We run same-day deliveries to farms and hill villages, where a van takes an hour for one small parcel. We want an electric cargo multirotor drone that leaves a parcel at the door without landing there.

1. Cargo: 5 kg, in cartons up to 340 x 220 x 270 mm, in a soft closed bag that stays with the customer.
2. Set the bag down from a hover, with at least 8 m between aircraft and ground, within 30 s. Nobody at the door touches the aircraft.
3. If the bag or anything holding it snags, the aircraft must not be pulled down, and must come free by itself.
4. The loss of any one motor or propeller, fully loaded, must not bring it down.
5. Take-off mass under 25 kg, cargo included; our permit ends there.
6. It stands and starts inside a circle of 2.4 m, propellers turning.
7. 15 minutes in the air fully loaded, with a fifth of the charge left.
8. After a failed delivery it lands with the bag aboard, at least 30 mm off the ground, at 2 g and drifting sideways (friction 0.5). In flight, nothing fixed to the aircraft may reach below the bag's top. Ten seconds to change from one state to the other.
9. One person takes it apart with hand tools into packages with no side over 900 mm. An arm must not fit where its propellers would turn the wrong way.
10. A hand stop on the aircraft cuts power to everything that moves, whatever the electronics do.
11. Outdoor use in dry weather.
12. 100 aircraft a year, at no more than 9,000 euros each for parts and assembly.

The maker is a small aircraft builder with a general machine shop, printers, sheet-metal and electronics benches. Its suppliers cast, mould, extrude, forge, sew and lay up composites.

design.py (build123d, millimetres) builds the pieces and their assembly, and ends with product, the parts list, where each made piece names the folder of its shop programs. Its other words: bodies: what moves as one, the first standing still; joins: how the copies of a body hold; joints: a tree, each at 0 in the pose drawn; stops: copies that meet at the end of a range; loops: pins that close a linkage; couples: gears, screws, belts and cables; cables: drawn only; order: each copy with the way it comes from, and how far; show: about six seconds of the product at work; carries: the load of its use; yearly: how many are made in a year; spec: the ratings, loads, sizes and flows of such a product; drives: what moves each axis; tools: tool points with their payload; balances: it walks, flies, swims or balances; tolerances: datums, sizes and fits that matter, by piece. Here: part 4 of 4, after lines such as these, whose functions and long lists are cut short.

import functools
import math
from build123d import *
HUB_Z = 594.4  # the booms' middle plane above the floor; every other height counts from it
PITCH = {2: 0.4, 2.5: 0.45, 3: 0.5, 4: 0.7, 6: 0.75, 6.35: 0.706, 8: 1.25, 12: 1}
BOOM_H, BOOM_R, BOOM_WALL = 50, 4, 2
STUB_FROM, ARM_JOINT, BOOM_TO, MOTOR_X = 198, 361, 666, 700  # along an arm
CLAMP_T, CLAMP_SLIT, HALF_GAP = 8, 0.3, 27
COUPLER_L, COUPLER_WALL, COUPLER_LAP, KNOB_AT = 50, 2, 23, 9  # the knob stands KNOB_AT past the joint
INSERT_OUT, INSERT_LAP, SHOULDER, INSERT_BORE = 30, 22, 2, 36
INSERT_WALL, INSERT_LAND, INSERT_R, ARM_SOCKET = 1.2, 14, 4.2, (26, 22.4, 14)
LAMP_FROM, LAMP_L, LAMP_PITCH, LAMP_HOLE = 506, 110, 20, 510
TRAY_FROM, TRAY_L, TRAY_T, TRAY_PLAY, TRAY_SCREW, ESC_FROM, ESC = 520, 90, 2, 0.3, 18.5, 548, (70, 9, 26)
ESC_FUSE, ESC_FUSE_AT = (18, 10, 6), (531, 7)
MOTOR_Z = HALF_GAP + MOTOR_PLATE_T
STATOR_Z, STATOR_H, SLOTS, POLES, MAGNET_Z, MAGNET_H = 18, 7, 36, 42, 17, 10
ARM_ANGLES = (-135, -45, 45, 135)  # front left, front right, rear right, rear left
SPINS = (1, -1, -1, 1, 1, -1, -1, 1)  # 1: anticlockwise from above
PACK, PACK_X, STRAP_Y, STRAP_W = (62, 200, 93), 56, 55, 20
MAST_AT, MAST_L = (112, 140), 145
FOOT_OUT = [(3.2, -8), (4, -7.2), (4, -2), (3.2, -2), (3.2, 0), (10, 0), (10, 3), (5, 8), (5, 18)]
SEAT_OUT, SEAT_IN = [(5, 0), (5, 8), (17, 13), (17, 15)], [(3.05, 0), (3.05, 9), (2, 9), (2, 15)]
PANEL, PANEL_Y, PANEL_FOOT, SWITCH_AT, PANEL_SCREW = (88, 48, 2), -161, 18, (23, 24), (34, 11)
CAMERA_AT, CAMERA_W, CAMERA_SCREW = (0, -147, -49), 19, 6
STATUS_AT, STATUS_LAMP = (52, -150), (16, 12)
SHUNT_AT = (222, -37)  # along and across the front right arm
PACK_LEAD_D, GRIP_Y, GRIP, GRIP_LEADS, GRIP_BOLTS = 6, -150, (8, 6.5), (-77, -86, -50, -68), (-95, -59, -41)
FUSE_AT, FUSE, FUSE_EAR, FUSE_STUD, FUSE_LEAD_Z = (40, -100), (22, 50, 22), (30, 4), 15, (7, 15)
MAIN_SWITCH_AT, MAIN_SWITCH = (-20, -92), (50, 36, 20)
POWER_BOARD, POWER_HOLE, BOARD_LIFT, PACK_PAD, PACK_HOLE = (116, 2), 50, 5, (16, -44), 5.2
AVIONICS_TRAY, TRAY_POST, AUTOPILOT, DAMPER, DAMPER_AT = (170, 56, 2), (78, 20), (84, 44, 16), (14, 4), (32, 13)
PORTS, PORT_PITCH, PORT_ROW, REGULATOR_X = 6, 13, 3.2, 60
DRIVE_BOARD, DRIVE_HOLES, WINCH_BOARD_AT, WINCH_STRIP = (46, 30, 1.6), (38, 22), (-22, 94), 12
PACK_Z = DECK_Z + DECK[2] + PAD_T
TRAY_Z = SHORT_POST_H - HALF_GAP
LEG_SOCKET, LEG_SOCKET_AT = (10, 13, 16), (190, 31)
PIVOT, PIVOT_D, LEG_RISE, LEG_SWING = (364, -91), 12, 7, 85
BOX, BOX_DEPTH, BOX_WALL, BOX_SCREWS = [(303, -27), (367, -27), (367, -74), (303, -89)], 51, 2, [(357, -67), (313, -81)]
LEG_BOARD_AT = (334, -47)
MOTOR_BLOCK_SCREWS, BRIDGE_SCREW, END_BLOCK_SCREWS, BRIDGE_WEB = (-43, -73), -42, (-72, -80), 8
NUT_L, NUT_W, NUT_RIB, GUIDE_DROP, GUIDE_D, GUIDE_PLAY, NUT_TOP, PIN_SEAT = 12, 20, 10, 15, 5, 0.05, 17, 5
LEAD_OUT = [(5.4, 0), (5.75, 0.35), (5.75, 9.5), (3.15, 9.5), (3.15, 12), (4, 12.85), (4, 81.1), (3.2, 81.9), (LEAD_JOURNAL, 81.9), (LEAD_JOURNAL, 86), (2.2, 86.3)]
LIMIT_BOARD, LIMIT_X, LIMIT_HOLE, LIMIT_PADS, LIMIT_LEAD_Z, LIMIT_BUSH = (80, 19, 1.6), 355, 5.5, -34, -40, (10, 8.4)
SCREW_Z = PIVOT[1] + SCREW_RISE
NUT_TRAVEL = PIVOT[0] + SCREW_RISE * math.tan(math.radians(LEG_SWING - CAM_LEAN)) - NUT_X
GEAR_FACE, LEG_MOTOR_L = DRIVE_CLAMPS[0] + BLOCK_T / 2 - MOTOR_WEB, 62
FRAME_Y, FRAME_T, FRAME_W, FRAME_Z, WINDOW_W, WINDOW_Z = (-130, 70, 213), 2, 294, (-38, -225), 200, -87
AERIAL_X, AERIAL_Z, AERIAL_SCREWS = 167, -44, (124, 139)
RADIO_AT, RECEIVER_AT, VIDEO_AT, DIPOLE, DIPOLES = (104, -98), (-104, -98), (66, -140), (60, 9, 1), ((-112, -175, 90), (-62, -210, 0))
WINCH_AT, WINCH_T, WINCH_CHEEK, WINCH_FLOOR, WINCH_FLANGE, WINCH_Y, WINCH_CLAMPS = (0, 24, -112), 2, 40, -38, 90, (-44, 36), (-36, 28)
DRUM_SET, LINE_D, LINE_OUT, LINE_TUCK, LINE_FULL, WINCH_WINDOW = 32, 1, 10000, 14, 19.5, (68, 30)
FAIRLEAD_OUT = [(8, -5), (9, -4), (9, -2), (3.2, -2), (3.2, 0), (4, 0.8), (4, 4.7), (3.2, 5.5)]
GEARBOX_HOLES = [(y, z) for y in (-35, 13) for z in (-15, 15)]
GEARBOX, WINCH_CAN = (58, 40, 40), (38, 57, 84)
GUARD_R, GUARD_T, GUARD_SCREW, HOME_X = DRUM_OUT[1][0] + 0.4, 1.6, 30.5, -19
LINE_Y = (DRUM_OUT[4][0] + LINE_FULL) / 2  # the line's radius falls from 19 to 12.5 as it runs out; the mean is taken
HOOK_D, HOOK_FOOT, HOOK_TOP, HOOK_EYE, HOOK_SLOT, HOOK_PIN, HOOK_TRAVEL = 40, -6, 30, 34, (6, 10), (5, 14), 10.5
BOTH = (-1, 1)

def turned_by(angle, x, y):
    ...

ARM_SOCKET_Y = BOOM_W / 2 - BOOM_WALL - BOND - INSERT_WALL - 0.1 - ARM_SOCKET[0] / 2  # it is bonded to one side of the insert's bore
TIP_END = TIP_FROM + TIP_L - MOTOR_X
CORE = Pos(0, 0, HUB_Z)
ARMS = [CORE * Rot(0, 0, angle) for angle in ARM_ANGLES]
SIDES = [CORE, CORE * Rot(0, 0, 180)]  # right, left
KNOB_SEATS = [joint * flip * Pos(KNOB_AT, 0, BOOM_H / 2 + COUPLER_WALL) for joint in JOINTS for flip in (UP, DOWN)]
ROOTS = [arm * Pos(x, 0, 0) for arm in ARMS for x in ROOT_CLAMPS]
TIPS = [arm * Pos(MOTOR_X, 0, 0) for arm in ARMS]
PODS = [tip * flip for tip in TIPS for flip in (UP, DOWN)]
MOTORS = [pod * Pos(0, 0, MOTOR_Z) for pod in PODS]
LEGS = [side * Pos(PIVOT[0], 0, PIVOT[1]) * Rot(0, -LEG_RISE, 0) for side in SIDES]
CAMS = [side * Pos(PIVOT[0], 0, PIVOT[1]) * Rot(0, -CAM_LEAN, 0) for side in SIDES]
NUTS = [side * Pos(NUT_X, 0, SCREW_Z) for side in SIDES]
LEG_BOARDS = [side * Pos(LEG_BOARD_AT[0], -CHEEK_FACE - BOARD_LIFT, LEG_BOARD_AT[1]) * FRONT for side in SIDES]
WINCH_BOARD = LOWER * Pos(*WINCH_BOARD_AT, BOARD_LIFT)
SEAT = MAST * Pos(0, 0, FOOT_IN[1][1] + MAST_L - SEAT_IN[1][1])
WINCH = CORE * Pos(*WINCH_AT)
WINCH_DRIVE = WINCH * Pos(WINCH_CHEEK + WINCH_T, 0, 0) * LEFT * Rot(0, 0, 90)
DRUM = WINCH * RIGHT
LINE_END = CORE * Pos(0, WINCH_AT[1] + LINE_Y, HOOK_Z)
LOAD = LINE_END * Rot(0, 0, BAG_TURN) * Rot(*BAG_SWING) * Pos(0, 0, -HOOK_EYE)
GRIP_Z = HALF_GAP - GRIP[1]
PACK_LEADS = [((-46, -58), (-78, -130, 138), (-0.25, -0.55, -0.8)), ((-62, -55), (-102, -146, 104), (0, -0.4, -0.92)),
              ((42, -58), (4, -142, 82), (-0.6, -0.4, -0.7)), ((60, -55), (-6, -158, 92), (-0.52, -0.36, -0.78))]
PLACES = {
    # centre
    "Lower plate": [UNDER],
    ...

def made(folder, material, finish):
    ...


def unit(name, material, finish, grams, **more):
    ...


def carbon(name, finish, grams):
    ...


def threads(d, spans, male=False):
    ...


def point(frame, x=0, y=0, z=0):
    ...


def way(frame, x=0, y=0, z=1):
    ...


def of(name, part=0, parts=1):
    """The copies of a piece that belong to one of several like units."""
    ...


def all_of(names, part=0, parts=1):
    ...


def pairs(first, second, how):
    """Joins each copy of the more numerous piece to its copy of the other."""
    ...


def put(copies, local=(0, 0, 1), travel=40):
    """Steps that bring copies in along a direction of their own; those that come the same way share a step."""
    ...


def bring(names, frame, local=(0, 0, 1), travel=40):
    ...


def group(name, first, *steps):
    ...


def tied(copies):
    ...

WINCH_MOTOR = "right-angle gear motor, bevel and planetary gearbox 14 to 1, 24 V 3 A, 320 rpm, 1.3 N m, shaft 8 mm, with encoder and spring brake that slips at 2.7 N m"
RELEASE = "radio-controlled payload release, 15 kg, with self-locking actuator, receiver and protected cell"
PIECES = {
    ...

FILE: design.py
    "Aerial": unit("rod aerial 915 MHz on an SMA bulkhead socket", "PC", "black plastic", 18, threads=threads(6.35, [((0, 0, -3), (0, 0, 9))], male=True)),
    "Aerial nut": unit("SMA panel nut 1/4-36", "brass", "gold", 0.4, threads=threads(6.35, [((0, 0, 0), (0, 0, 2))])),
    "Data radio": unit("telemetry radio modem 902 to 928 MHz, 5 V 4 W", "aluminium", "black paint", 22),
    "Receiver": unit("radio control receiver 2.4 GHz, two aerial sockets, 5 V 0.5 W", "ABS", "black plastic", 12),
    "Receiver aerial": unit("flat dipole aerial 2.4 GHz, self-adhesive", "PET", "black plastic", 1),
    "Video transmitter": unit("video transmitter 5.8 GHz with aerial, 5 V 4 W", "aluminium", "black paint", 16),
    "Winch frame": made("winch_frame", "aluminium 5052-H32", "#17191d anodised aluminium"),
    "Winch motor": unit(WINCH_MOTOR, "steel and aluminium", "black paint", 480, threads=threads(4, [((x, y, 0), (x, y, -6)) for x, y in GEARBOX_HOLES])),
    "Winch motor shaft": unit(WINCH_MOTOR, "steel", "steel", 18),
    "Winch motor screw": {"bought": "ISO7380 M4x6"},
    "Drum": made("drum", "aluminium 6061-T6", "#17191d anodised aluminium"),
    "Wound line": unit("braided polyethylene line 1 mm, 1.5 kN, 10.8 m long", "fabric", "black cord", 7),
    "Drum set screw": {"bought": "ISO4026 M4x8"},
    "Drum bearing outer ring": {"bought": "BEARING 688"},
    "Drum bearing inner ring": {"bought": "BEARING 688"},
    "Drum axle": made("drum_axle", "aluminium 7075-T6", "aluminium"),
    "Axle screw": {"bought": "ISO7380 M3x10"},
    "Axle nut": {"bought": "ISO10511 M3"},
    "Fairlead": made("fairlead", "acetal (POM)", "black plastic"),
    "Fairlead nut": {"bought": "ISO4035 M8"},
    "Home switch": unit("Hall proximity switch M8, 5 V, range 12 mm", "brass", "nickel", 7, threads=threads(8, [((0, 0, 0), (0, 0, 22))], male=True)),
    "Home switch nut": {"bought": "ISO4035 M8"},
    "Line guard": made("line_guard", "PA12", "black plastic"),
    "Guard screw": {"bought": "TAPPING 2.9x9.5"},
    "Release hook": unit(RELEASE, "PA6-GF30", "black plastic", 62),
    "Release pin": unit(RELEASE, "stainless steel", "stainless steel", 2),
    "Home magnet": unit("neodymium ring magnet 36 x 28 x 2", "neodymium", "nickel", 6),
    "Hook buffer": unit("rubber washer 18 x 8.2 x 5", "rubber EPDM", "black rubber", 1.2),
    "Hanger": made("hanger", "aluminium 7075-T6", "#17191d anodised aluminium"),
    "Sling": made("sling", "fabric", "black fabric"),
    "Buckle": unit("side-release buckle for 25 mm webbing, 600 N", "acetal (POM)", "black plastic", 8),
    "Spreader": carbon("8 x 1, 264 long", "#2b2e33", 9),
    "Bag shell": made("bag_shell", "fabric", "#f97a16 fabric"),
    "Bag end": made("bag_end", "fabric", "#f97a16 fabric"),

    "Bag lid": made("bag_lid", "fabric", "#f97a16 fabric"),
    "Zip": unit("coil zip, size 5, 400 long", "fabric", "black fabric", 6),
    "Zip flap": made("zip_flap", "fabric", "black fabric"),
    "Bag band": made("bag_band", "fabric", "black fabric"),
    "End piping": unit("piping cord 4 mm, 900 long", "fabric", "black fabric", 8),
    "Floor piping": unit("piping cord 4 mm, 400 long", "fabric", "black fabric", 4),
    "End liner": made("end_liner", "foam", "grey foam"),
    "Side liner": made("side_liner", "foam", "grey foam"),
    "Floor stiffener": made("floor_stiffener", "PP", "black plastic"),
}
PIECES["Lead screw"]["threads"] = threads(8, [((0, 0, LEAD_OUT[4][1]), (0, 0, LEAD_OUT[7][1]))], male=True)
PIECES["Mast foot"]["threads"] = threads(8, [((0, 0, FOOT_OUT[0][1]), (0, 0, FOOT_OUT[2][1]))], male=True)
PIECES["Fairlead"]["threads"] = threads(8, [((0, 0, FAIRLEAD_OUT[4][1]), (0, 0, FAIRLEAD_OUT[-1][1]))], male=True)
PIECES["Lead nut"]["threads"] = threads(8, [((-NUT_L / 2, 0, 0), (NUT_L / 2, 0, 0))])
PIECES["Boom insert"]["threads"] = threads(4, [((KNOB_AT, 0, i * (BOOM_H / 2 - BOOM_WALL)), (KNOB_AT, 0, i * INSERT_BORE / 2)) for i in BOTH])

ROTOR_NAMES = [f"{arm} {deck} rotor" for arm in ("front left", "front right", "rear right", "rear left") for deck in ("upper", "lower")]
SIDE_NAMES = ["right", "left"]
PROPELLERS = [f"{'Right' if spin > 0 else 'Left'} hand propeller-{SPINS[:m + 1].count(spin)}" for m, spin in enumerate(SPINS)]
SOCKET_COPIES = [f"{end} socket-{s}" for s in (1, 2) for end in ("Front", "Rear")]
TEE_COPIES = [f"{end} tee-{s}" for s in (1, 2) for end in ("Front", "Rear")]
BOOM_COPIES = [f"{name}-{k}" for k in (1, 2) for name in ("Boom", "Counter boom")]
ROOT_CLAMP_COPIES = of("Boom clamp")[:len(ROOTS)] + of("Side clamp")
X, Y, Z = (1, 0, 0), (0, 1, 0), (0, 0, 1)
NX, NY, NZ = (-1, 0, 0), (0, -1, 0), (0, 0, -1)

BODIES = {"frame": ["Lower plate-1"]}
for m, name in enumerate(ROTOR_NAMES):
    BODIES[name] = [PROPELLERS[m], *all_of(["Bell", "Propeller pin", "Magnet ring", "Motor shaft", "Motor bearing inner ring", "Bearing spacer", "Bearing sleeve", "Wave spring", "Circlip",
                                            "Propeller hub", "Propeller washer", "Propeller screw"], m, 8)]
for s, name in enumerate(SIDE_NAMES):
    BODIES[f"{name} leg"] = all_of(["Pivot shaft", "Leg cam", "Cross pin", "Front socket", "Rear socket", "Strut", "Front tee", "Rear tee", "Skid", "Clamp lever", "Clamp bolt"], s, 2)
    BODIES[f"{name} nut"] = all_of(["Lead nut", "Cam pin", "Limit magnet"], s, 2)
    BODIES[f"{name} screw"] = all_of(["Lead screw", "Leg motor shaft", "Lead set screw", "Lead bearing inner ring"], s, 2)
BODIES["drum"] = all_of(["Drum", "Wound line", "Winch motor shaft", "Drum set screw", "Drum bearing outer ring"])
BODIES["hook"] = all_of(["Release hook", "Home magnet", "Hook buffer"])
BODIES["release pin"] = of("Release pin")
BODIES["bag"] = all_of(["Hanger", "Sling", "Buckle", "Spreader", "Bag shell", "Bag end", "Bag lid", "Zip", "Zip flap", "Bag band", "End piping", "Floor piping", "End liner", "Side liner", "Floor stiffener"])

# Every screw in a tapped hole, and each thin nut, is set with thread locker. Wave washers lock the arm knobs, the spring of the split sockets the strut levers.
# The coupler screws, at 1 N m, pull each band to 3 kN: friction and bearing then hold 65 N m without play, against 41 N m at full thrust.
JOINS = [join for first, second, how in [
    ("Motor bearing outer ring", "Motor base", "glue"), ("Stator core", "Motor base", "glue"), ("Magnet ring", "Bell", "glue"), ("Motor shaft", "Bell", "press"), ("Propeller pin", "Bell", "press"),
    ("Circlip", "Motor shaft", "snap"),
    ("Coupler", "Stub", "clamp"), ("Coupler", BOOM_COPIES, "clamp"), ("Boom insert", "Stub", "glue"), ("Key pin", "Boom insert", "press"),
    (of("Boom clamp")[:len(ROOTS)], "Stub", "clamp"), ("Side clamp", "Outrigger", "glue"),
    ("Arm socket", "Boom insert", "glue"), ("Leg socket", "Lower plate", "glue"), ("Mast", "Mast foot", "glue"), ("Antenna seat", "Mast", "glue"),
    # Plugs are pushed in by hand, and held by their contacts' springs
    ("Arm plug", "Arm socket", "press"), ("Leg plug", "Leg socket", "press"),
    # These are stuck on with double-sided tape, and peel off to be changed
    ("Speed controller", "Controller tray", "glue"), ("Controller fuse", "Controller tray", "glue"), (of("Green lamp strip") + of("Red lamp strip"), BOOM_COPIES, "glue"),
    ("Satellite antenna", "Antenna seat", "glue"),
    ("Damper", "Avionics tray", "glue"), ("Autopilot", "Damper", "glue"), ("Logic regulator", "Avionics tray", "glue"),
    ("Drive regulator", ["Leg cheek-2", "Leg cheek-4", "Lower plate-1"], "glue"), ("Data radio", "Rear frame", "glue"), ("Grip pad", "Battery deck", "glue"),
    ("Status lamp", "Upper plate", "glue"), ("Receiver", "Rear frame", "glue"), ("Receiver aerial", "Rear frame", "glue"), ("Video transmitter", "Rear frame", "glue"),
    # The straps close with hooks and loops
    ("Battery strap", "Battery", "tie"), ("Battery strap", "Battery deck", "tie"),
    ("Pivot bush", "Leg cheek", "press"), ("Lead bearing outer ring", "End block", "press"), ("Guide rod", "End block", "press"),
    ("Lead bearing inner ring", "Lead screw", "press"), ("Cam pin", "Lead nut", "press"), ("Limit magnet", "Lead nut", "glue"),
    ("Cross pin", [f"{hub}-{s}" for s in (1, 2) for hub in ("Leg cam", "Leg cam", "Front socket", "Rear socket")], "press"),
    ([pin for s in (0, 1) for pin in of("Cross pin", s, 2)[:2]], "Pivot shaft", "press"),
    ("Strut", SOCKET_COPIES, "clamp"), ("Strut", TEE_COPIES, "clamp"), ("Skid", TEE_COPIES, "glue"),
    ("Cable bush", "Motor block", "press"), ("Home magnet", "Release hook", "glue"), ("Hook buffer", "Release hook", "glue"),
    (of("Rail clamp")[0::2], ["Rail-1"], "clamp"), (of("Rail clamp")[1::2], ["Rail-2"], "clamp"), ("Side rod", "Rod clamp", "glue"),
    ("Drum bearing outer ring", "Drum", "press"), ("Drum bearing inner ring", "Drum axle", "press"), ("Wound line", "Drum", "linked"),
    ("Bag lid", "Bag shell", "sew"), ("Zip", "Bag lid", "sew"), ("Sling", "Hanger", "rests"), ("Sling", "Bag shell", "sew"), ("Bag end", "Bag shell", "sew"),
    ("Zip flap", "Bag end", "sew"), ("Bag band", "Bag end", "sew"), ("End piping", "Bag end", "sew"), ("Floor piping", "Bag shell", "sew"),
    ("End liner", "Bag end", "sew"), ("Side liner", "Bag shell", "sew"), ("Floor stiffener", "Bag shell", "sew"), ("Buckle", "Sling", "sew"), ("Spreader", "Bag lid", "sew"),
] for join in pairs(first, second, how)]

AXES = [{"name": name, "type": "hinge", "on": "frame", "moves": name, "at": point(MOTORS[m]), "axis": [0, 0, SPINS[m]]} for m, name in enumerate(ROTOR_NAMES)]
LOOPS, COUPLES = [], []
SHOW_TURN = 1080
SHOW_DROP = math.radians(SHOW_TURN) * LINE_Y
for s, name in enumerate(SIDE_NAMES):
    AXES += [{"name": f"{name} leg", "type": "hinge", "on": "frame", "moves": f"{name} leg", "at": point(LEGS[s]), "axis": way(SIDES[s], *Y), "range": [0, LEG_SWING], "lifted": True},
             {"name": f"{name} nut", "type": "slide", "on": "frame", "moves": f"{name} nut", "at": point(NUTS[s]), "axis": way(SIDES[s], *X), "range": [0, NUT_TRAVEL]},
             {"name": f"{name} screw", "type": "hinge", "on": "frame", "moves": f"{name} screw", "at": point(NUTS[s]), "axis": way(SIDES[s], *X)}]
    LOOPS.append({"between": [f"{name} leg", f"{name} nut"], "type": "slot", "at": point(NUTS[s]), "axis": way(SIDES[s], *Y), "along": way(CAMS[s])})
    COUPLES.append({"follows": f"{name} screw", "drive": f"{name} nut", "ratio": -360 / PITCH[8], "between": [f"Lead screw-{s + 1}", f"Lead nut-{s + 1}"]})
AXES += [{"name": "drum", "type": "hinge", "on": "frame", "moves": "drum", "at": point(WINCH), "axis": [-1, 0, 0], "range": [0, math.degrees(LINE_OUT / LINE_Y)], "lifted": True},
         {"name": "line", "type": "cord", "on": "frame", "moves": "hook", "at": point(WINCH, 0, LINE_Y, WINCH_FLOOR - 5), "axis": [0, 0, -1], "range": [0, LINE_OUT]},
         {"name": "release", "type": "slide", "on": "hook", "moves": "release pin", "at": point(LOAD), "axis": way(LOAD, *X), "range": [0, HOOK_TRAVEL]},
         {"name": "drop", "type": "slide", "on": "hook", "moves": "bag", "at": point(LOAD), "axis": [0, 0, -1], "range": [0, SHOW_DROP], "after": {"release": HOOK_TRAVEL},
          "comes_out": True, "lifted": True, "holds_by": ["Release pin-1", "Hanger-1"]}]
STOPS = [{"joint": f"{name} nut", "at": NUT_TRAVEL, "between": [f"Lead nut-{s + 1}", f"End block-{s + 1}"]} for s, name in enumerate(SIDE_NAMES)]
COUPLES.append({"follows": "line", "drive": "drum", "ratio": math.radians(LINE_Y), "drum": "Drum-1"})

# Rotors: 0.095 N m an ampere at 17 and 24 A. Each bell is balanced to G2.5 with its magnets and pin, and again with its propeller.
#   They hover at 40 to 45 turns a second; the arms are nearly as wide as high, so that they ring sideways well above that.
# Legs: 0.18 N m on the greased M8 screw gives 150 N, after the guide's friction, at the cam's 32 mm; the drive board limits the current to 0.9 A.
#   They have no brakes, for the lead screws lock themselves
# Drum: the 5 kg bag asks 1.1 N m on the top layer, and 10 m take 19 s; the winch board limits the current to 4 A.
#   A snagged line pulls the brake round at 138 to 225 N, less than the 250 N of spare thrust, and runs off the drum; the winch can also pay it all out.
DRIVES = ([{"joint": name, "by": [f"Stator core-{m + 1}", f"Magnet ring-{m + 1}"], "rated": 1.6, "peak": 2.3, "speed": 23400} for m, name in enumerate(ROTOR_NAMES)]
          + [{"joint": f"{name} leg", "by": [f"Leg motor-{s + 1}", f"Leg motor shaft-{s + 1}"], "rated": 4.8, "peak": 7, "speed": 12, "brake": True} for s, name in enumerate(SIDE_NAMES)]
          + [{"joint": "drum", "by": ["Winch motor-1", "Winch motor shaft-1"], "rated": 1.3, "peak": 1.7, "speed": 1920, "brake": True},
             {"joint": "release", "by": ["Release hook-1", "Release pin-1"], "rated": 40, "peak": 60, "speed": 10, "brake": True}])


# ---------------------------------------------------------------- order of assembly

def motor_steps(m):
    def mine(name):
        return of(name, m, 8)
    motor, rings = MOTORS[m], list(zip(mine("Motor bearing outer ring"), mine("Motor bearing inner ring")))
    return (group(f"bell {m}", mine("Bell"), put(mine("Magnet ring"), NZ), put(mine("Propeller pin")), put(mine("Motor shaft"), Z, 50))
            + group(f"motor {m}", mine("Motor base"), bring(list(rings[0]), motor, NZ), put(mine("Bearing sleeve")), bring(list(rings[1]), motor),
                    bring(mine("Stator core") + mine("Stator winding"), motor), put(mine("Bearing spacer")), bring([f"@bell {m}"], motor, Z, 50), put(mine("Wave spring"), NZ), put(mine("Circlip"), NZ))
            + group(f"pod {m}", mine("Motor plate"), put(mine("Motor bracket"), NZ), put(mine("Ear screw")), bring([f"@motor {m}"], motor), put(mine("Motor screw"))))


def arm_steps(a):
    def mine(name):
        return of(name, a, 4)
    arm = ARMS[a]
    return (motor_steps(2 * a) + motor_steps(2 * a + 1)
            + group(f"controllers {a}", mine("Controller tray"), put(mine("Speed controller")), put(mine("Controller fuse")))
            + group(f"tip {a}", mine("Tip block"), bring([f"@pod {2 * a}"], arm, Z, 60), bring([f"@pod {2 * a + 1}"], arm, NZ, 60), put(mine("Plate screw")),
                    put(mine("Spine screw")), bring([f"@controllers {a}"], arm, NX), put(mine("Tray screw"), Z, 60), put(mine("Tie link")), put(mine("Link screw")))
            + group(f"arm {a}", [BOOM_COPIES[a]], bring([f"@tip {a}"], arm, X, 160),
                    put(of("Boom clamp")[len(ROOTS):][2 * a:2 * a + 2], NX, 290), put(mine("Tip bolt"), Z, 70), put(mine("Tip nut")), put(mine("Tip set screw")),
                    put([(of("Green lamp strip") + of("Red lamp strip"))[a]])))


def leg_steps(s):
    def mine(name):
        return of(name, s, 2)
    side, boards = SIDES[s], of("Board spacer")[4 * s:4 * s + 4]
    return (group(f"nut {s}", mine("Lead nut"), put(mine("Cam pin")), put(mine("Limit magnet")))
            + group(f"screw {s}", mine("Lead screw"), bring([f"@nut {s}"], side, X, 90))
            + group(f"end {s}", mine("End block"), bring(mine("Lead bearing outer ring") + mine("Lead bearing inner ring"), side, NX), put(mine("Guide rod"), NZ, 20))
            + group(f"bridge {s}", mine("Bridge"), put(mine("Limit board")), put(mine("Limit screw")))
            + [step for k in (0, 1) for step in group(f"cheek {s}{k}", mine("Leg cheek")[k:k + 1], put(mine("Pivot bush")[k:k + 1], NZ))]
            + group(f"leg {s}", mine("Motor block"), put(mine("Cable bush")), bring(mine("Leg motor") + mine("Leg motor shaft"), side, NX), put(mine("Leg motor screw")),
                    bring([f"@screw {s}"], side, X), put(mine("Lead set screw")), bring([f"@end {s}"], side, X, 110),
                    bring([f"@cheek {s}0"], side, NY), bring([f"@bridge {s}"], side), put(mine("Leg cam"), NZ, 70), bring([f"@cheek {s}1"], side, Y), put(mine("Cheek screw")),
                    put(mine("Pivot shaft"), Z, 150), put(mine("Cross pin")[:2], NZ),
                    put(boards), put(of("Drive board")[s:s + 1]), put(mine("Board screw")), put(of("Drive regulator")[s:s + 1]),
                    put(mine("Front box"), NY, 60), put(mine("Rear box"), Y, 60), put(mine("Box screw"), Z, 60),
                    bring(mine("Front socket"), side, NY), bring(mine("Rear socket"), side, Y), put(mine("Cross pin")[2:], NZ),
                    put(mine("Strut"), Z, 50), put(mine("Front tee"), X), put(mine("Rear tee"), X), put(mine("Skid"), Z, 400),
                    put(mine("Clamp bolt")), put(mine("Clamp lever"), Z, 15),
                    put(mine("Drive clamp")[1::2], NZ)))


def stub_steps(k):
    return group(f"stub {k}", [f"Stub-{k + 1}"], put([f"Boom insert-{k + 1}"], X), put([f"Key pin-{k + 1}"]),
                 put([f"Arm socket-{k + 1}"]), put([f"Coupler-{k + 1}"], X, 70))


def knob_steps():
    steps = []
    for k, seat in enumerate(KNOB_SEATS):
        steps += group(f"knob {k}", [f"Lock knob-{k + 1}"], put([f"Knob stud-{k + 1}"]), put([f"Knob washer-{k + 1}"], NZ))
        steps += bring([f"@knob {k}"], seat)
    return steps


POST_SCREWS, RAIL_CLAMP_COPIES = of("Post screw"), of("Rail clamp")
FRAME_NAMES = ["Front frame", "Middle frame", "Rear frame"]
ORDER = (
    [step for a in range(4) for step in arm_steps(a)] + leg_steps(0) + leg_steps(1) + [step for k in range(4) for step in stub_steps(k)]
    + group("panel", of("Switch panel"), put("Switch", NZ), put("Switch nut"))
    + group("camera", of("Camera bracket"), put("Camera", NZ), put("Camera screw"))
    + group("upper plate", of("Upper plate"), put(of("Short post")[4:]), put(POST_SCREWS[12:16]), put("Mast foot"), put("Mast nut"), put("Status lamp"),
            put(of("Cord grip")[:1], NZ), put(of("Cord grip")[1:]), put("Grip bolt"), put("Grip nut"))
    + group("winch", of("Winch frame"), put(RAIL_CLAMP_COPIES[6:], NZ), put(of("Hanger screw")[8:]), put("Fairlead", NZ), put("Fairlead nut", Z, 20),
            bring(of("Winch motor") + of("Winch motor shaft"), WINCH_DRIVE, NZ, 60), put("Winch motor screw", Z, 20))
    + group("drum", of("Drum"), bring(of("Drum bearing outer ring") + of("Drum bearing inner ring"), DRUM, NZ), [{"put": of("Wound line"), "in_place": "wound"}])
    + [step for k, name in enumerate(FRAME_NAMES) for step in group(name.lower(), of(name), bring(RAIL_CLAMP_COPIES[2 * k:2 * k + 2], CORE, Y), put(of("Frame screw", k, 3)))]
    + group("cradle", ["@winch"], [{"put": ["@drum"], "path": [[-13, 0, 0], [0, 0, 80]]}], put("Drum set screw"), put("Drum axle", NZ, 45), put("Axle nut", Z, 8), put("Axle screw"),
            put("Home switch", NZ), put("Home switch nut", Z, 25), put("Line guard", Z, 70), put("Guard screw"),
            put("Rail", Z, 300), bring(["@middle frame"], CORE, Y, 170), bring(["@front frame"], CORE, NY), bring(["@rear frame"], CORE, Y), put("Pinch screw"),
            put("Bag buffer"), put("Buffer screw"), put("Data radio"), put("Receiver"), put("Receiver aerial"), put("Video transmitter"))
    + group("aerial", of("Aerial bracket"), put("Aerial", NZ), put("Aerial nut"))
    + [step for k in (0, 1) for step in group(f"rod {k}", of("Side rod", k, 2), *[bring([c], PLACES["Side rod"][k], Z, 380) for c in of("Rod clamp", k, 2)],
                                            put(of("Rod bracket", k, 2), NX), put(of("Rod screw", k, 2)))]
    + group("bag", of("Bag shell"), put("Floor stiffener", Z, 330), put("Side liner", Y, 330), put("End liner"), put("Bag end"), put("Zip flap"), put("Bag band"), put("End piping"),
            tied(of("Floor piping")), put("Spreader", NX), put("Bag lid"), put("Zip"), put("Hanger", Y, 60), tied(of("Sling")), put("Buckle"))
    + group("hook", of("Release hook") + of("Release pin"), put("Home magnet"), put("Hook buffer"))
    + [{"put": ["Lower plate-1"]}] + put(of("Clamp foot") + of("Side clamp foot"), NZ) + put("Foot screw") + put("Leg socket", NX)
    + bring(["@panel"], CORE) + put("Panel screw") + put("Panel nut") + bring(["@camera"], CORE, NZ) + put("Camera bracket screw")
    + put("Post", Z, 60) + put(of("Short post")[:4]) + put(POST_SCREWS[:8])
    + put(of("Board spacer")[8:]) + put("Power board") + put("Winch board") + put("Board bolt") + put(of("Drive regulator")[2:])
    + put("Main fuse") + put("Main switch") + put("Fuse screw") + put("Board nut")
    + put("Avionics tray") + put(POST_SCREWS[8:12]) + put("Damper") + put("Autopilot") + put("Logic regulator") + put("Shunt socket") + put("Shunt nut")
    + bring(["@cradle"], CORE, NZ, 60) + put(of("Hanger screw")[:8])
    + [step for k in range(4) for step in bring([f"@stub {k}"], CORE, Z, 60)] + put("Outrigger", Z, 60) + put(ROOT_CLAMP_COPIES)
    + bring(["@upper plate"], CORE) + put("Root bolt", Z, 70) + put(POST_SCREWS[16:20])
    + bring(["@rod 0"], CORE, NX) + bring(["@rod 1"], CORE, X) + put("Bracket screw") + [{"put": ["@aerial"], "path": [[0, -14, 0], [70, 0, 0]]}] + put("Aerial screw")
    + put("Battery deck") + put(POST_SCREWS[20:]) + put("Grip pad") + put("Mast") + put("Antenna seat") + put("Satellite antenna")
    + [step for s in (0, 1) for step in bring([f"@leg {s}"], SIDES[s], NZ, 60)] + put(of("Drive clamp")[0::2]) + put("Drive bolt", Z, 70)    + [{"put": [f"Leg plug-{s + 1}"], "path": [[40 * i, 0, 0], [0, 0, 60]]} for s, i in enumerate((1, -1))]  # down outside the plates, then inward
    # Each arm's plug hangs on that arm's leads, whose 100 mm of slack lets it be mated before the boom is pushed on
    + put("Arm plug") + [step for a in range(4) for step in bring([f"@arm {a}"], ARMS[a], X, 60)] + knob_steps() + put("Coupler screw")
    + put("Propeller hub") + bring(PROPELLERS[0::2], CORE) + bring(PROPELLERS[1::2], CORE, NZ) + put("Propeller washer") + put("Propeller screw")
    + put("Battery", Z, 110) + tied(of("Battery strap")) + put("Plus plug", NZ) + put("Minus plug", NZ) + put("Shunt plug")
    + bring(["@hook"], LOAD, NZ, 100) + [{"put": ["@bag"], "from": [0, 0, -1], "travel": 100, "aside": {"Release pin-1": [HOOK_TRAVEL * v for v in way(LOAD, *X)]}}]
)


# ---------------------------------------------------------------- wiring

def lead(d, colour, frame, *stations):
    return {"d": d, "finish": f"{colour} rubber", "through": [["frame", point(frame, *at), way(frame, *heading)] for at, heading in stations]}


def pack_leads(k, *ending):
    ((x, y), plug, heading), edge = PACK_LEADS[k], GRIP_LEADS[k]
    top = PACK_Z + PACK[2]
    ends = [tuple(Vector(plug) + Vector(heading).normalized() * 28 * i) for i in BOTH]
    (colour, rise), slant, nose = (("#d8433c", 21), ("black", 17))[k % 2], 9 * (k > 1), edge / 7 - 177
    return [lead(PACK_LEAD_D, colour, CORE, ((x, y, top), (0, -0.3, 1)), ((x + 10 * heading[0], y - 26, top + rise), (heading[0] / 2, -1, 0)), (ends[0], heading), (ends[1], heading)),
            lead(PACK_LEAD_D, colour, CORE, (ends[1], heading), ((edge + slant, nose, GRIP_Z + 19), (-slant / 12, 0, -1)), ((edge, nose + 21, GRIP_Z), Y), ((edge, GRIP_Y + GRIP[0] / 2, GRIP_Z), Y), *ending)]


def on_socket(board, x, y, height):
    """Where a lead comes down onto a socket of a drive board, from the centre's frame."""
    return tuple((CORE.inverse() * board * Pos(x, y, DRIVE_BOARD[2] + height)).position), way(board, *NZ)


def leaving(station):
    return station[0], [-v for v in station[1]]


def port(side, number, row):
    """Where a lead leaves a socket of the autopilot. side: -1 front, 1 rear; number: from the left; row: -1 lower, 1 upper."""
    return ((number - (PORTS - 1) / 2) * PORT_PITCH, side * AUTOPILOT[1] / 2, PILOT_Z + row * PORT_ROW), (0, side, 0)


def on_main_switch(x, y, z, heading):
    return (MAIN_SWITCH_AT[0] + x, MAIN_SWITCH_AT[1] + y, z - HALF_GAP), heading


def on_rear_frame(x, z, heading, out=5):
    return (x, FRAME_Y[2] - FRAME_T / 2 - out, z), heading


DRIVE_SOCKETS = [(-16.5, 1.5, 11), (-5, -8.8, 11), (-9, 10.6, 4), (1.5, 10.6, 4)]  # supply, motor, pulses, limits or encoder
WINCH_SOCKETS = [(-14, 21.5, 4), (12, 21.5, 4)]  # brake, home switch
BOARD_TOP = BOARD_LIFT + POWER_BOARD[1] - HALF_GAP
PILOT_Z = TRAY_Z + AVIONICS_TRAY[2] + DAMPER[1] + AUTOPILOT[2] / 2
SOCKET_BACK, PLUG_BACK = ARM_JOINT + INSERT_OUT - ARM_SOCKET[2], ARM_JOINT + INSERT_OUT + 10
SHUNT_X, SHUNT_Y = turned_by(-45, *SHUNT_AT)
SWITCH_END, SWITCH_TOP = MAIN_SWITCH[0] / 2, MAIN_SWITCH[2]

PADS = [((i * PACK_PAD[0], PACK_PAD[1], BOARD_TOP), NZ) for i in BOTH]
STUDS = [((FUSE_AT[0] - FUSE[0] / 2 + 4, FUSE_AT[1] + i * FUSE_STUD, z - HALF_GAP), X) for i in BOTH for z in FUSE_LEAD_Z]

CABLES = [*pack_leads(0, ((-52, -122, 8), (1, 0.3, -0.6)), ((0, -116, -20), X), STUDS[0]), *pack_leads(1, ((-80, -104, 2), (0.3, 1, -0.7)), on_main_switch(-SWITCH_END, 9, 12, X)),
          *pack_leads(2, ((-26, -124, 14), (1, 0.2, -0.5)), ((10, -115, -11), (1, 0, -0.1)), STUDS[1]), *pack_leads(3, ((-67, -120, 6), (0.1, 0.8, -1)), on_main_switch(-SWITCH_END, -9, 12, (1, 0.3, -0.3))),
          lead(PACK_LEAD_D, "#d8433c", CORE, leaving(STUDS[3]), on_main_switch(SWITCH_END, 7, FUSE_LEAD_Z[1], NX)),
          lead(PACK_LEAD_D, "#d8433c", CORE, on_main_switch(0, 8, SWITCH_TOP, Z), ((-18, -64, 12), Y), PADS[0]),
          lead(PACK_LEAD_D, "black", CORE, on_main_switch(16, 8, SWITCH_TOP, Z), ((6, -64, 13), (0.5, 1, 0)), PADS[1])]
for a, arm in enumerate(ARMS):
    i, j = (int(math.copysign(1, v)) for v in turned_by(ARM_ANGLES[a], 1, 0))
    for y, colour in ((-3.6, "red"), (3.6, "black")):
        CABLES.append(lead(4, colour, arm, ((POWER_BOARD[0] / 2, y, BOARD_TOP + 4), X), ((STUB_FROM - 10, y, -5), X), ((SOCKET_BACK, ARM_SOCKET_Y + y, -5), X)))
    CABLES.append(lead(2.5, "white", CORE, port(j, (PORTS - 1) * (i > 0), -1), ((80 * i, 80 * j, 8), (i, j, 0)), ((*turned_by(ARM_ANGLES[a], SOCKET_BACK, ARM_SOCKET_Y), 6), (i, j, 0))))
    CABLES.append(lead(2, "black", arm, ((ESC_FROM, -5, -11), NX), ((TRAY_FROM - 2, -4, -12), NX), ((LAMP_HOLE, 0, -21), NZ), ((LAMP_HOLE, 0, -BOOM_H / 2), NZ)))
for m, pod in enumerate(PODS):
    plug, controller, fuse = PLUG_BACK - MOTOR_X, ESC_FROM - MOTOR_X, [ESC_FUSE_AT[0] + i * ESC_FUSE[0] / 2 - MOTOR_X for i in BOTH]
    for start, end, z, d, colour in ((plug, fuse[0], -6, 3, "red"), (fuse[1], controller, -6, 3, "red"), (plug, controller, 1, 3, "black"), (plug, controller, 6, 2, "white")):
        aside = (-1) ** m * ARM_SOCKET_Y if start == plug else 0
        CABLES.append(lead(d, colour, pod, ((start, 4.5 + aside, z), X), ((end, 4.5, z), X)))
    for y, angle in ((3, 120), (6, 128), (9, 136)):
        end = turned_by(angle, 34, 0)
        CABLES.append(lead(2.5, "black", pod, ((ESC_FROM + ESC[0] - MOTOR_X, y, 0), X), ((TIP_END - 2, y, 0), X), ((*end, 22), Z), ((*end, MOTOR_Z + STATOR_Z - 2.5), Z)))
for s, side in enumerate(SIDES):
    wall, low = BOX[0][0], LEG_BOARD_AT[1]
    regulator = LEG_BOARD_AT[0] - 20
    supply, motor, pulses, limits = (on_socket(LEG_BOARDS[0], *socket) for socket in DRIVE_SOCKETS)
    (mouth, y), z, motor_end = LEG_SOCKET_AT, LEG_SOCKET[0] / 2 - HALF_GAP, GEAR_FACE - LEG_MOTOR_L
    CABLES += [lead(3, "black", side, ((POWER_BOARD[0] / 2, 12, BOARD_TOP + 3), X), ((100, 10, -18), X), ((140, y - 3, z + 2), X), ((mouth - LEG_SOCKET[2], y - 3, z), X)),
               lead(2, "white", side, port(1, 4, -1), ((50, 38, PILOT_Z - 6), X), ((140, y + 3, z + 6), X), ((mouth - LEG_SOCKET[2], y + 3, z), X)),
               lead(3, "black", side, ((mouth + 10, y + 3, z), X), ((230, 37, z - 2), X), ((wall - 10, 37, low + 6), X), ((regulator, 37, low + 6), X)),
               lead(2, "white", side, ((mouth + 10, y - 3, z), X), ((220, y - 4, z - 4), (1, -0.3, -0.6)), ((228, 0, -35), NY), ((244, -36, -36), (1, -0.5, 0)), ((wall - 4, -43, low + 8), (1, -0.2, 0)), ((wall + 14, -47, low + 10), X), pulses),
               lead(2.5, "red", side, ((regulator, 37, low + 1), NX), ((wall - 6, 37, low + 1), NX), ((wall - 18, 0, low + 3), NY), ((wall - 12, -38, low + 1), (0.7, -1, 0)), ((wall + 6, -52.5, low), X), supply),
               lead(2, "black", side, leaving(motor), ((wall + 18, -52, low - 9), NX), ((wall, -41, low - 9), (-1, 0.5, 0)), ((motor_end - 6, -22, SCREW_Z), NX), ((motor_end - 16, -14, SCREW_Z), Y), ((motor_end, -6, SCREW_Z), X)),
               lead(2, "grey", side, ((LIMIT_X + LIMIT_PADS, 0, -HALF_GAP - BRIDGE_WEB - LIMIT_BOARD[2]), (-1, 0, -1)), ((wall + 10, 0, LIMIT_LEAD_Z), NX), ((wall - 2, 0, LIMIT_LEAD_Z), NX), ((wall - 12, -18, low + 6), NY),
                    ((wall, -39, low + 5), (1, -0.7, 0)), ((wall + 23, -51, low + 8), X), limits)]
supply, motor, pulses, encoder, brake, home = (on_socket(WINCH_BOARD, *socket) for socket in DRIVE_SOCKETS + WINCH_SOCKETS)
WINCH_WAY = [((-70, 80, -8), (-1, -0.7, 0)), ((-104, 30, -16), NY), ((-104, -30, -16), NY), ((-104, -62, -36), NZ), ((-94, -92, -74), (1, -0.6, -0.3)), ((0, -96, -74), X), ((44, -90, -76), X)]
WINCH_CAP = WINCH_CHEEK + WINCH_T + GEARBOX[2] / 2, WINCH_AT[2] + WINCH_CAN[0] / 2 - 2
LINE_AT, SWITCH_Z = WINCH_AT[1] + LINE_Y, SWITCH_AT[1] - HALF_GAP
CABLES += [
    # winch
    lead(3, "black", CORE, ((14, POWER_BOARD[0] / 2, BOARD_TOP + 3), Y), ((42, WINCH_BOARD_AT[1] - 12, -21), Y)),
    lead(2.5, "red", CORE, ((28, WINCH_BOARD_AT[1], -18), NX), ((-28, WINCH_BOARD_AT[1], 3), NX), supply),
    lead(2, "white", CORE, port(1, 2, -1), ((-27, WINCH_BOARD_AT[1] + 2, 8), Y), pulses),
    *[lead(d, colour, CORE, leaving(socket), ((socket[0][0] - 12, socket[0][1] - 2, 4 + shift), NX), *[((x - shift, y + shift, z + shift), heading) for (x, y, z), heading in WINCH_WAY], ((WINCH_CAP[0], shift - 88, WINCH_CAP[1]), NZ))
      for d, colour, socket, shift in ((3, "black", motor, 0), (2, "grey", encoder, 3), (2, "red", brake, -3))],
    lead(2, "grey", CORE, ((HOME_X, LINE_AT, WINCH_AT[2] + WINCH_FLOOR + 20), Z), ((HOME_X - 4, LINE_AT, -80), Z), ((-62, 52, -28), Z), ((-54, 76, 10), (0.6, 1, 0)), ((-22, 112, 8), X), home),
    # stop loop, and the two supplies of the autopilot
    lead(2, "red", CORE, on_main_switch(14, -10, SWITCH_TOP, Z), ((8, -118, 6), (0.7, -1, 0)), ((SWITCH_AT[0] - 3, PANEL_Y + 17, SWITCH_Z), NY)),
    lead(2, "red", CORE, ((SWITCH_AT[0], PANEL_Y + 17, SWITCH_Z), Y), ((42, -134, 4), X), ((SHUNT_X - 16, SHUNT_Y + 12, -2), (1, -1, 0)), ((SHUNT_X - 2, SHUNT_Y, -15), NZ)),
    lead(2, "red", CORE, ((SHUNT_X + 2, SHUNT_Y, -15), Z), ((SHUNT_X - 12, SHUNT_Y + 14, 4), (-1, 1, 0)), ((50, -120, 10), NX), ((10, -102, 10), NX), on_main_switch(19, -10, SWITCH_TOP, NZ)),
    *[lead(2.5, "red", CORE, on_main_switch(x, 0, SWITCH_TOP, Z), ((i * 36, -80, 18), (i, 0.3, 0)), ((i * (REGULATOR_X + 7), -45, 10), Y), ((i * (REGULATOR_X + 7), -20, 8), Y)) for i, x in ((-1, -14), (1, 20))],
    *[lead(2, "red", CORE, ((i * (REGULATOR_X - 7), -20, 9), NY), ((i * 43, -36, 14), (-i, 0, 0)), leaving(port(-1, (PORTS - 1) * (i > 0), 1))) for i in BOTH],
    # signals
    lead(2, "grey", CORE, ((-14, POWER_BOARD[0] / 2, BOARD_TOP + 3), Y), ((-20, 72, 0), Z), leaving(port(1, 1, -1))),
    lead(2.5, "black", CORE, ((MAST_AT[0], MAST_AT[1] - 21, point(SEAT)[2] - HUB_Z + SEAT_OUT[-1][1]), NZ), ((MAST_AT[0], MAST_AT[1] - 4.4, 145), NZ), ((MAST_AT[0], MAST_AT[1] - 4.4, 75), NZ),
         ((106, 96, HALF_GAP), (0, -0.5, -1)), ((70, 60, 18), NX), leaving(port(1, 5, 1))),
    lead(2, "black", CORE, ((STATUS_AT[0], STATUS_AT[1] + STATUS_LAMP[0] / 2, HALF_GAP - 3), (0, 1, -0.2)), ((24, -64, 21), Y), leaving(port(-1, 4, 1))),
    *[lead(2, "white", CORE, ((i * (SWITCH_AT[0] + 3), PANEL_Y + 17, SWITCH_Z), Y), ((i * 8, -80, 22), Y), leaving(port(-1, 2 + (i > 0), 1))) for i in BOTH],
    # radios and camera
    lead(2, "grey", CORE, port(1, 4, 1), ((20, 110, 4), Y), ((40, 138, -28), NZ), ((70, 198, -96), (1, 0.6, -0.3)), on_rear_frame(RADIO_AT[0] - 15, RADIO_AT[1], X, 7)),
    lead(2, "black", CORE, on_rear_frame(RADIO_AT[0] + 15, -84, X, 7), ((146, 190, -50), (0.4, 0, 1)), ((AERIAL_X - 3, FRAME_Y[2] - FRAME_T / 2 - 9, AERIAL_Z + 7.5), (1, 0.6, 0))),
    lead(2, "white", CORE, port(1, 1, 1), ((-50, 112, 16), Y), ((-56, 138, -28), NZ), ((-72, 198, -96), (-1, 0.6, -0.3)), on_rear_frame(RECEIVER_AT[0] + 11, RECEIVER_AT[1], NX)),
    lead(1.2, "grey", CORE, on_rear_frame(RECEIVER_AT[0] - 6, RECEIVER_AT[1] - 20, NZ), on_rear_frame(*DIPOLES[0][:2], (0, 0.2, -1), DIPOLE[2])),
    lead(1.2, "grey", CORE, on_rear_frame(RECEIVER_AT[0] + 6, RECEIVER_AT[1] - 20, NZ), on_rear_frame(*DIPOLES[1][:2], (0, 0.2, -1), DIPOLE[2])),
    lead(2, "black", CORE, port(1, 3, 1), ((12, 110, 8), Y), ((28, 138, -28), NZ), on_rear_frame(VIDEO_AT[0] + 6, VIDEO_AT[1] + 15, NZ)),
    lead(2, "black", CORE, ((0, CAMERA_AT[1] + 9, -41), (0, 1, 1)), ((4, FRAME_Y[0], -34), (0.5, 1, 0)), ((22, -100, -34), Y), ((22, FRAME_Y[1], -34), Y), ((44, 180, -70), (0.3, 1, -1)), on_rear_frame(VIDEO_AT[0] - 6, VIDEO_AT[1] + 15, NZ)),
    {"d": LINE_D, "finish": "black cord", "through": [["frame", point(WINCH, 0, LINE_FULL, 0), [0, 0, -1]], ["frame", point(WINCH, 0, LINE_Y, WINCH_FLOOR + 6), [0, 0, -1]],
                                                       ["frame", point(WINCH, 0, LINE_Y, WINCH_FLOOR - 5), [0, 0, -1]], ["hook", point(LINE_END), [0, 0, -1]]]},
]

DELIVERY = [({"drum": SHOW_TURN}, 1.5), ({"release": HOOK_TRAVEL}, 1), ({"drum": 0, "drop": SHOW_DROP}, 1.5), ({"right leg": LEG_SWING, "left leg": LEG_SWING}, 2.5)]
product = {
    "name": "Coaxial X8 delivery drone",
    "yearly": 100,
    "pieces": PIECES,
    "bodies": BODIES,
    "joins": JOINS,
    "joints": AXES,
    "stops": STOPS,
    "loops": LOOPS,
    "couples": COUPLES,
    "drives": DRIVES,
    "tools": [{"on": "Release hook-1", "at": point(LOAD), "payload_kg": 5}],
    "balances": True,

    # Supply rails
    # 44.4 V, 63 A in loaded hover and 192 A for seconds: two packs in parallel, 96 A each at most through its 125 A fuse and 150 A plugs, on 8 AWG.
    #   Plus and minus plugs are of opposite gender, so no lead fits wrongly. Then come the 200 A fuse, the main switch and the power board.
    #   Each arm: XT60 on the board, 12 AWG pair, 60 A arm plug, a 30 A fuse for each of two speed controllers (24 A), three phase leads to each stator.
    #   An arm's lamps hang on the 5 V outlet of one of its controllers.
    # 24 V, 5 A, three times: a regulator for each leg (behind a 2 A fuse on the power board and the leg plug) and one for the winch (behind 3 A).
    #   A drive board runs each leg motor (0.6 A, limited to 0.9) and reads its limit board. The winch board runs the winch motor (3 A, limited to 4) and lifts its brake (0.2 A);
    #   it reads the encoder and the home switch, which zeroes the count, and stops the drum when the motor turns from braking to driving, as the bag touches down.
    #   A sinking load drives the winch motor, and its regulator returns that current to the packs. If the way is open (stop, fuse), a suppressor diode on the winch board
    #   takes it, and the controller, which watches the rail, drops the brake above 27 V.
    #   On these boards each lead has a plug of its own kind: supply XT30, motor VH; brake, pulses, limits or encoder, and home switch GH of 2, 3, 4 and 5 ways.
    # 5.2 V, 6 A, twice: two logic regulators, each on a standby outlet, fused at 3 A, ahead of the main switch. Either one alone feeds the autopilot, and through its
    #   current-limited ports receiver, data radio, satellite antenna, video transmitter with camera, and status lamp (2.7 A in all).
    # The release hook has its own cell, and is commanded by radio.
    # The autopilot sends pulses to each speed controller and to the drive and winch boards, which report back; it reads voltage and current from the power board.
    # Stop: the main switch conducts only while its enable loop is closed, through the right panel switch and the screwed shunt plug in series.
    #   Opening either takes the supply from all rotors, legs and the winch, whatever the autopilot does, and the winch's brake falls in. The left panel switch arms.
    "cables": CABLES,
    "order": ORDER,
    "show": [{"move": {**dict.fromkeys(ROTOR_NAMES, 900 * sum(s for _, s in DELIVERY[:k])), **move}, "seconds": seconds, "steady": True} for k, (move, seconds) in enumerate(DELIVERY, 1)],
    "tolerances": {"together": [["Leg cam", "Pivot shaft"]]},
    "carries": [{"on": ["Hanger-1"], "newtons": 50}],
    "spec": {"grams": 16000, "volts": 44.4,
             # Full thrust of a rotor pair, and a landing at 2 g with the load aboard, drifting sideways on a friction of 0.5
             "loads": [{"on": "Tip block-1", "newtons": 120, "way": list(Z), "at": point(TIPS[0])}, {"joint": "right leg", "newton_metres": 89}]},
}
